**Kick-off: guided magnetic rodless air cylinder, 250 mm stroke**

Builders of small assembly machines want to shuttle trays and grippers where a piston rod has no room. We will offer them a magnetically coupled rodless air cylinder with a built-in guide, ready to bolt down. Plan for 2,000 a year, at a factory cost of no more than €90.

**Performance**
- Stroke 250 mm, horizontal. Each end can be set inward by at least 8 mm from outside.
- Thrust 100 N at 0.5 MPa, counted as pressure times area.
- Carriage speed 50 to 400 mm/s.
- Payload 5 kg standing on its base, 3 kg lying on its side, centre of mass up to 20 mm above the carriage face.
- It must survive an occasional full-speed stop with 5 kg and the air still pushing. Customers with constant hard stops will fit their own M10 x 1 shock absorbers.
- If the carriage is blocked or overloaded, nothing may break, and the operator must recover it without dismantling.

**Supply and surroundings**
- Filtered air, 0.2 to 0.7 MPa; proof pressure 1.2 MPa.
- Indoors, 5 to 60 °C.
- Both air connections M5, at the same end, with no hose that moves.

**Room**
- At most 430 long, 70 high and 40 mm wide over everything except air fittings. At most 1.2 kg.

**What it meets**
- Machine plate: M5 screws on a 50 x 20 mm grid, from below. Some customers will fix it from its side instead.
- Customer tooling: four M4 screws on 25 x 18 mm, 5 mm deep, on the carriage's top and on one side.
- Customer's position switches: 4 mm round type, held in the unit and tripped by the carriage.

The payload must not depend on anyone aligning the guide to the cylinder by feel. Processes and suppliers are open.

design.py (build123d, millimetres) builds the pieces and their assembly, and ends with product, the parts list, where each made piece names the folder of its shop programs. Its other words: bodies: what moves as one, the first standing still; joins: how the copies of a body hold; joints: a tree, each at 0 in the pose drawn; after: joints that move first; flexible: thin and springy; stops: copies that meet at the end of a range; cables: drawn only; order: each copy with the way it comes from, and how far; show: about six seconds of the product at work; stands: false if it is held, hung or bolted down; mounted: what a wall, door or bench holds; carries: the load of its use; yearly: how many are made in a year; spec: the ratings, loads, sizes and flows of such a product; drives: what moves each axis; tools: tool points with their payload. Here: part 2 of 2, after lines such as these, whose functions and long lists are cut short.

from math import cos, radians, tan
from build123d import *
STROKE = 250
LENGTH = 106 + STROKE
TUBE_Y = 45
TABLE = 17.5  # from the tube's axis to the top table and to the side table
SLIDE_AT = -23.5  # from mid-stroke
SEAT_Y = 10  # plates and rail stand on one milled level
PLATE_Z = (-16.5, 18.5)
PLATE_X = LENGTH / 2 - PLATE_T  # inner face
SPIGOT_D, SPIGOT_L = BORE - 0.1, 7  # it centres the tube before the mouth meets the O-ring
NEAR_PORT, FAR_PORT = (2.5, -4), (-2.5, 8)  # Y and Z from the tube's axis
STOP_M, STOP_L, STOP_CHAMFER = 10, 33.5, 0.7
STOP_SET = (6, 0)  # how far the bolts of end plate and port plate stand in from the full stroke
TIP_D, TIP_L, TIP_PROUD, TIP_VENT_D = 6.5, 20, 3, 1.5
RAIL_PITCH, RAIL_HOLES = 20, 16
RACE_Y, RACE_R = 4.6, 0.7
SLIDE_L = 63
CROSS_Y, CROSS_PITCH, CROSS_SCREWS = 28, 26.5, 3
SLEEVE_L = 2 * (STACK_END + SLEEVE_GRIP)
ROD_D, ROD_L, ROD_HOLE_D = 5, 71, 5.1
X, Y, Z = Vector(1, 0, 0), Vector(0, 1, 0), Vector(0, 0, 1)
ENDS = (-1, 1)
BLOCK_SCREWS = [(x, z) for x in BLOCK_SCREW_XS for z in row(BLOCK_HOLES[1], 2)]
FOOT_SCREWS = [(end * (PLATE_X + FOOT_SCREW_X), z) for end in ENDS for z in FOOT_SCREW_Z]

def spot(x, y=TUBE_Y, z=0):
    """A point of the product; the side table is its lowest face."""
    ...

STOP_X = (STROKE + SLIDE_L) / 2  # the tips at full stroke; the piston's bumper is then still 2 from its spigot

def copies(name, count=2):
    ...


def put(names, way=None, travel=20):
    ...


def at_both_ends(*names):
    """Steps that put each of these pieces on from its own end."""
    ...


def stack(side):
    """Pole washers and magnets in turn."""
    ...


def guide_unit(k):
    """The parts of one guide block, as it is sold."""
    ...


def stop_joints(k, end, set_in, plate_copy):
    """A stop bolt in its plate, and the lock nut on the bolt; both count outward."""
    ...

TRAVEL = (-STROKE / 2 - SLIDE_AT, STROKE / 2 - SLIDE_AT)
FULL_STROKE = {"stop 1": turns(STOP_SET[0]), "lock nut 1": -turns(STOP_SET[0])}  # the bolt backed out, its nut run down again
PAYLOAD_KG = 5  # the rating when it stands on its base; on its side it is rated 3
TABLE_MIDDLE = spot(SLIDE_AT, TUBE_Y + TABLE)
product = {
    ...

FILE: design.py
    "joints": [
        {"name": "travel", "type": "slide", "on": "frame", "moves": "slide", "at": spot(SLIDE_AT, SEAT_Y + RACE_Y), "axis": [1, 0, 0], "range": TRAVEL, "after": FULL_STROKE},
        # The ranges of bolts and nuts are those of use; turned on outward, they come off their threads
        *stop_joints(1, -1, STOP_SET[0], "End plate-1"),
        *stop_joints(2, 1, STOP_SET[1], "Port plate-1"),
    ],
    "stops": [{"joint": "travel", "at": end, "between": ["Slide body-1", tip]} for end, tip in zip(TRAVEL, copies("Stop tip"))],
    # 201 mm2 of piston give 100 N at 0.5 MPa and 140 N at 0.7 MPa, before friction.
    # The hardest stop, 5 kg at 400 mm/s under full thrust, is 0.43 J of motion and 0.33 J of the air's work. A tip (31 mm2, 17 long,
    # secant modulus about 150 MPa: 280 N/mm) takes it in 2.3 of its 3 mm, at 650 N. For constant use at that limit, M10 x 1 shock absorbers fit.
    "drives": [{"joint": "travel", "by": ["Tube-1", "Piston end-1"], "rated": 100, "peak": 140, "speed": 400, "brake": False}],
    "tools": [{"on": "Slide body-1", "at": TABLE_MIDDLE, "payload_kg": PAYLOAD_KG}],
    "carries": [{"on": ["Slide body-1"], "newtons": 10 * PAYLOAD_KG}],
    # Supply: filtered air at 0.2 to 0.7 MPa from the machine's 5/2 valve to the two M5 ports. Nothing is electric; the switch track is empty.
    "cables": [],
    "order": [
        put("Base-1"),
        put(copies("Dowel"), Y),
        *at_both_ends("Plug seal", "Passage plug"),
        put("Rail-1", Y),
        put(copies("Rail screw", RAIL_HOLES), Y),
        put(guide_unit(1), -X, 170),  # the blocks come on the rail, and are only pushed aside for its screws
        put(guide_unit(2), X, 210),
        {"group": "joint block", "steps": [put("Joint block-1"), put("Sensor magnet-1", X), put("Magnet retainer-1", X)]},
        put("@joint block", Y),
        put(copies("Block screw", len(BLOCK_SCREWS)), Y),
        *[{"group": f"piston end {k}", "steps": [put(f"Piston end-{k}"), put(f"Rod O-ring-{k}", X * -end), put(f"Piston seal-{k}", X * end), put(f"Bumper-{k}", X * end)]}
          for k, end in enumerate(ENDS, 1)],
        {"group": "piston", "steps": [
            put("Tie rod-1"),
            put("@piston end 1", -X),
            put("Rod nut-1", -X),
            *[put(name, X, ROD_L) for name in ("Piston wear ring-1", *stack("Inner"), "Piston wear ring-2", "@piston end 2", "Rod nut-2")],
        ]},
        *[{"group": f"cover {k}", "steps": [put(f"Body cover-{k}"), put(f"Body wear ring-{k}", X * end), put(f"Scraper-{k}", X * end)]} for k, end in enumerate(ENDS, 1)],
        {"group": "carrier", "steps": [put("Magnet sleeve-1"), put("@cover 1", -X), *[put(name, X, SLEEVE_L) for name in (*stack("Outer"), "@cover 2")]]},
        {"group": "slide body", "steps": [
            put("Slide body-1"),
            put("Retaining ring-1", -X),
            *[put(name, X, SLIDE_L) for name in ("End washer-1", "Shim-1", "@carrier", "Shim-2", "End washer-2", "Retaining ring-2")],
        ]},
        {"group": "end plate", "steps": [put("End plate-1"), put("Sealing ball-1", Z), put("Tube O-ring-1", X), put("Passage O-ring-1", -Y)]},
        {"group": "port plate", "steps": [put("Port plate-1"), put("Tube O-ring-2", -X), put("Passage O-ring-2", -Y)]},
        # The lips of scrapers and cup seals pass the tube's end over a greased fitting sleeve
        {"group": "cylinder", "steps": [put("Tube-1"), put("@slide body", -X, 190), put("@piston", -X, 190), put("@end plate", -X), put("@port plate", X)]},
        put("@cylinder", Y, 40),
        put(copies("Plate screw", len(FOOT_SCREWS)), -Y),
        put(copies("Cross screw", CROSS_SCREWS), -Z),
        *[step for k, end in enumerate(ENDS, 1) for step in (
            {"group": f"stop {k}", "steps": [put(f"Stop bolt-{k}"), put(f"Stop tip-{k}", X * -end)]},
            put(f"@stop {k}", X * end, 30),
        )],
        *at_both_ends("Lock nut"),
    ],
    "show": [
        *[{"move": {joint: angle}, "seconds": 0.6} for joint, angle in FULL_STROKE.items()],
        {"move": {"travel": TRAVEL[0]}, "seconds": 0.8},
        {"move": {"travel": TRAVEL[1]}, "seconds": 1.2},
        {"move": {"travel": TRAVEL[0]}, "seconds": 1.2},
        {"move": {"travel": TRAVEL[1]}, "seconds": 1.2},
        {"move": {"travel": 0}, "seconds": 0.8},
    ],
    "stands": False,
    "mounted": ["Base-1"],  # by its M5 holes, inside the machine's guard: the slide closes on its stops with full thrust
    "spec": {
        "size": [2 * (STOP_X + TIP_PROUD + STOP_L) - sum(STOP_SET), TUBE_Y + TABLE, TABLE + PLATE_Z[1]],
        "grams": 1040,
        "mates": [["Port plate-1", "M5"], ["Base-1", "M5"], ["Slide body-1", "M4"]],
        "work": [{"drive": "travel", "by": "fluid", "out": "travel", "travel": STROKE, "newtons": 100, "rated": 140}],
        "loads": [{"in": "Tube-1", "bar": 12}, {"joint": "travel", "newtons": 140},
                  *[{"on": bolt, "newtons": 650, "way": [end, 0, 0]} for end, bolt in zip(ENDS, copies("Stop bolt"))]],
        "flows": [
            {"of": "air", "bar": 7, "in": spot(LENGTH / 2 - 1, TUBE_Y + y, z), "out": spot(end * (PLATE_X - 2 * SPIGOT_L)), "bore": 2}
            for end, (y, z) in zip(ENDS, (FAR_PORT, NEAR_PORT))
        ],
    },
}
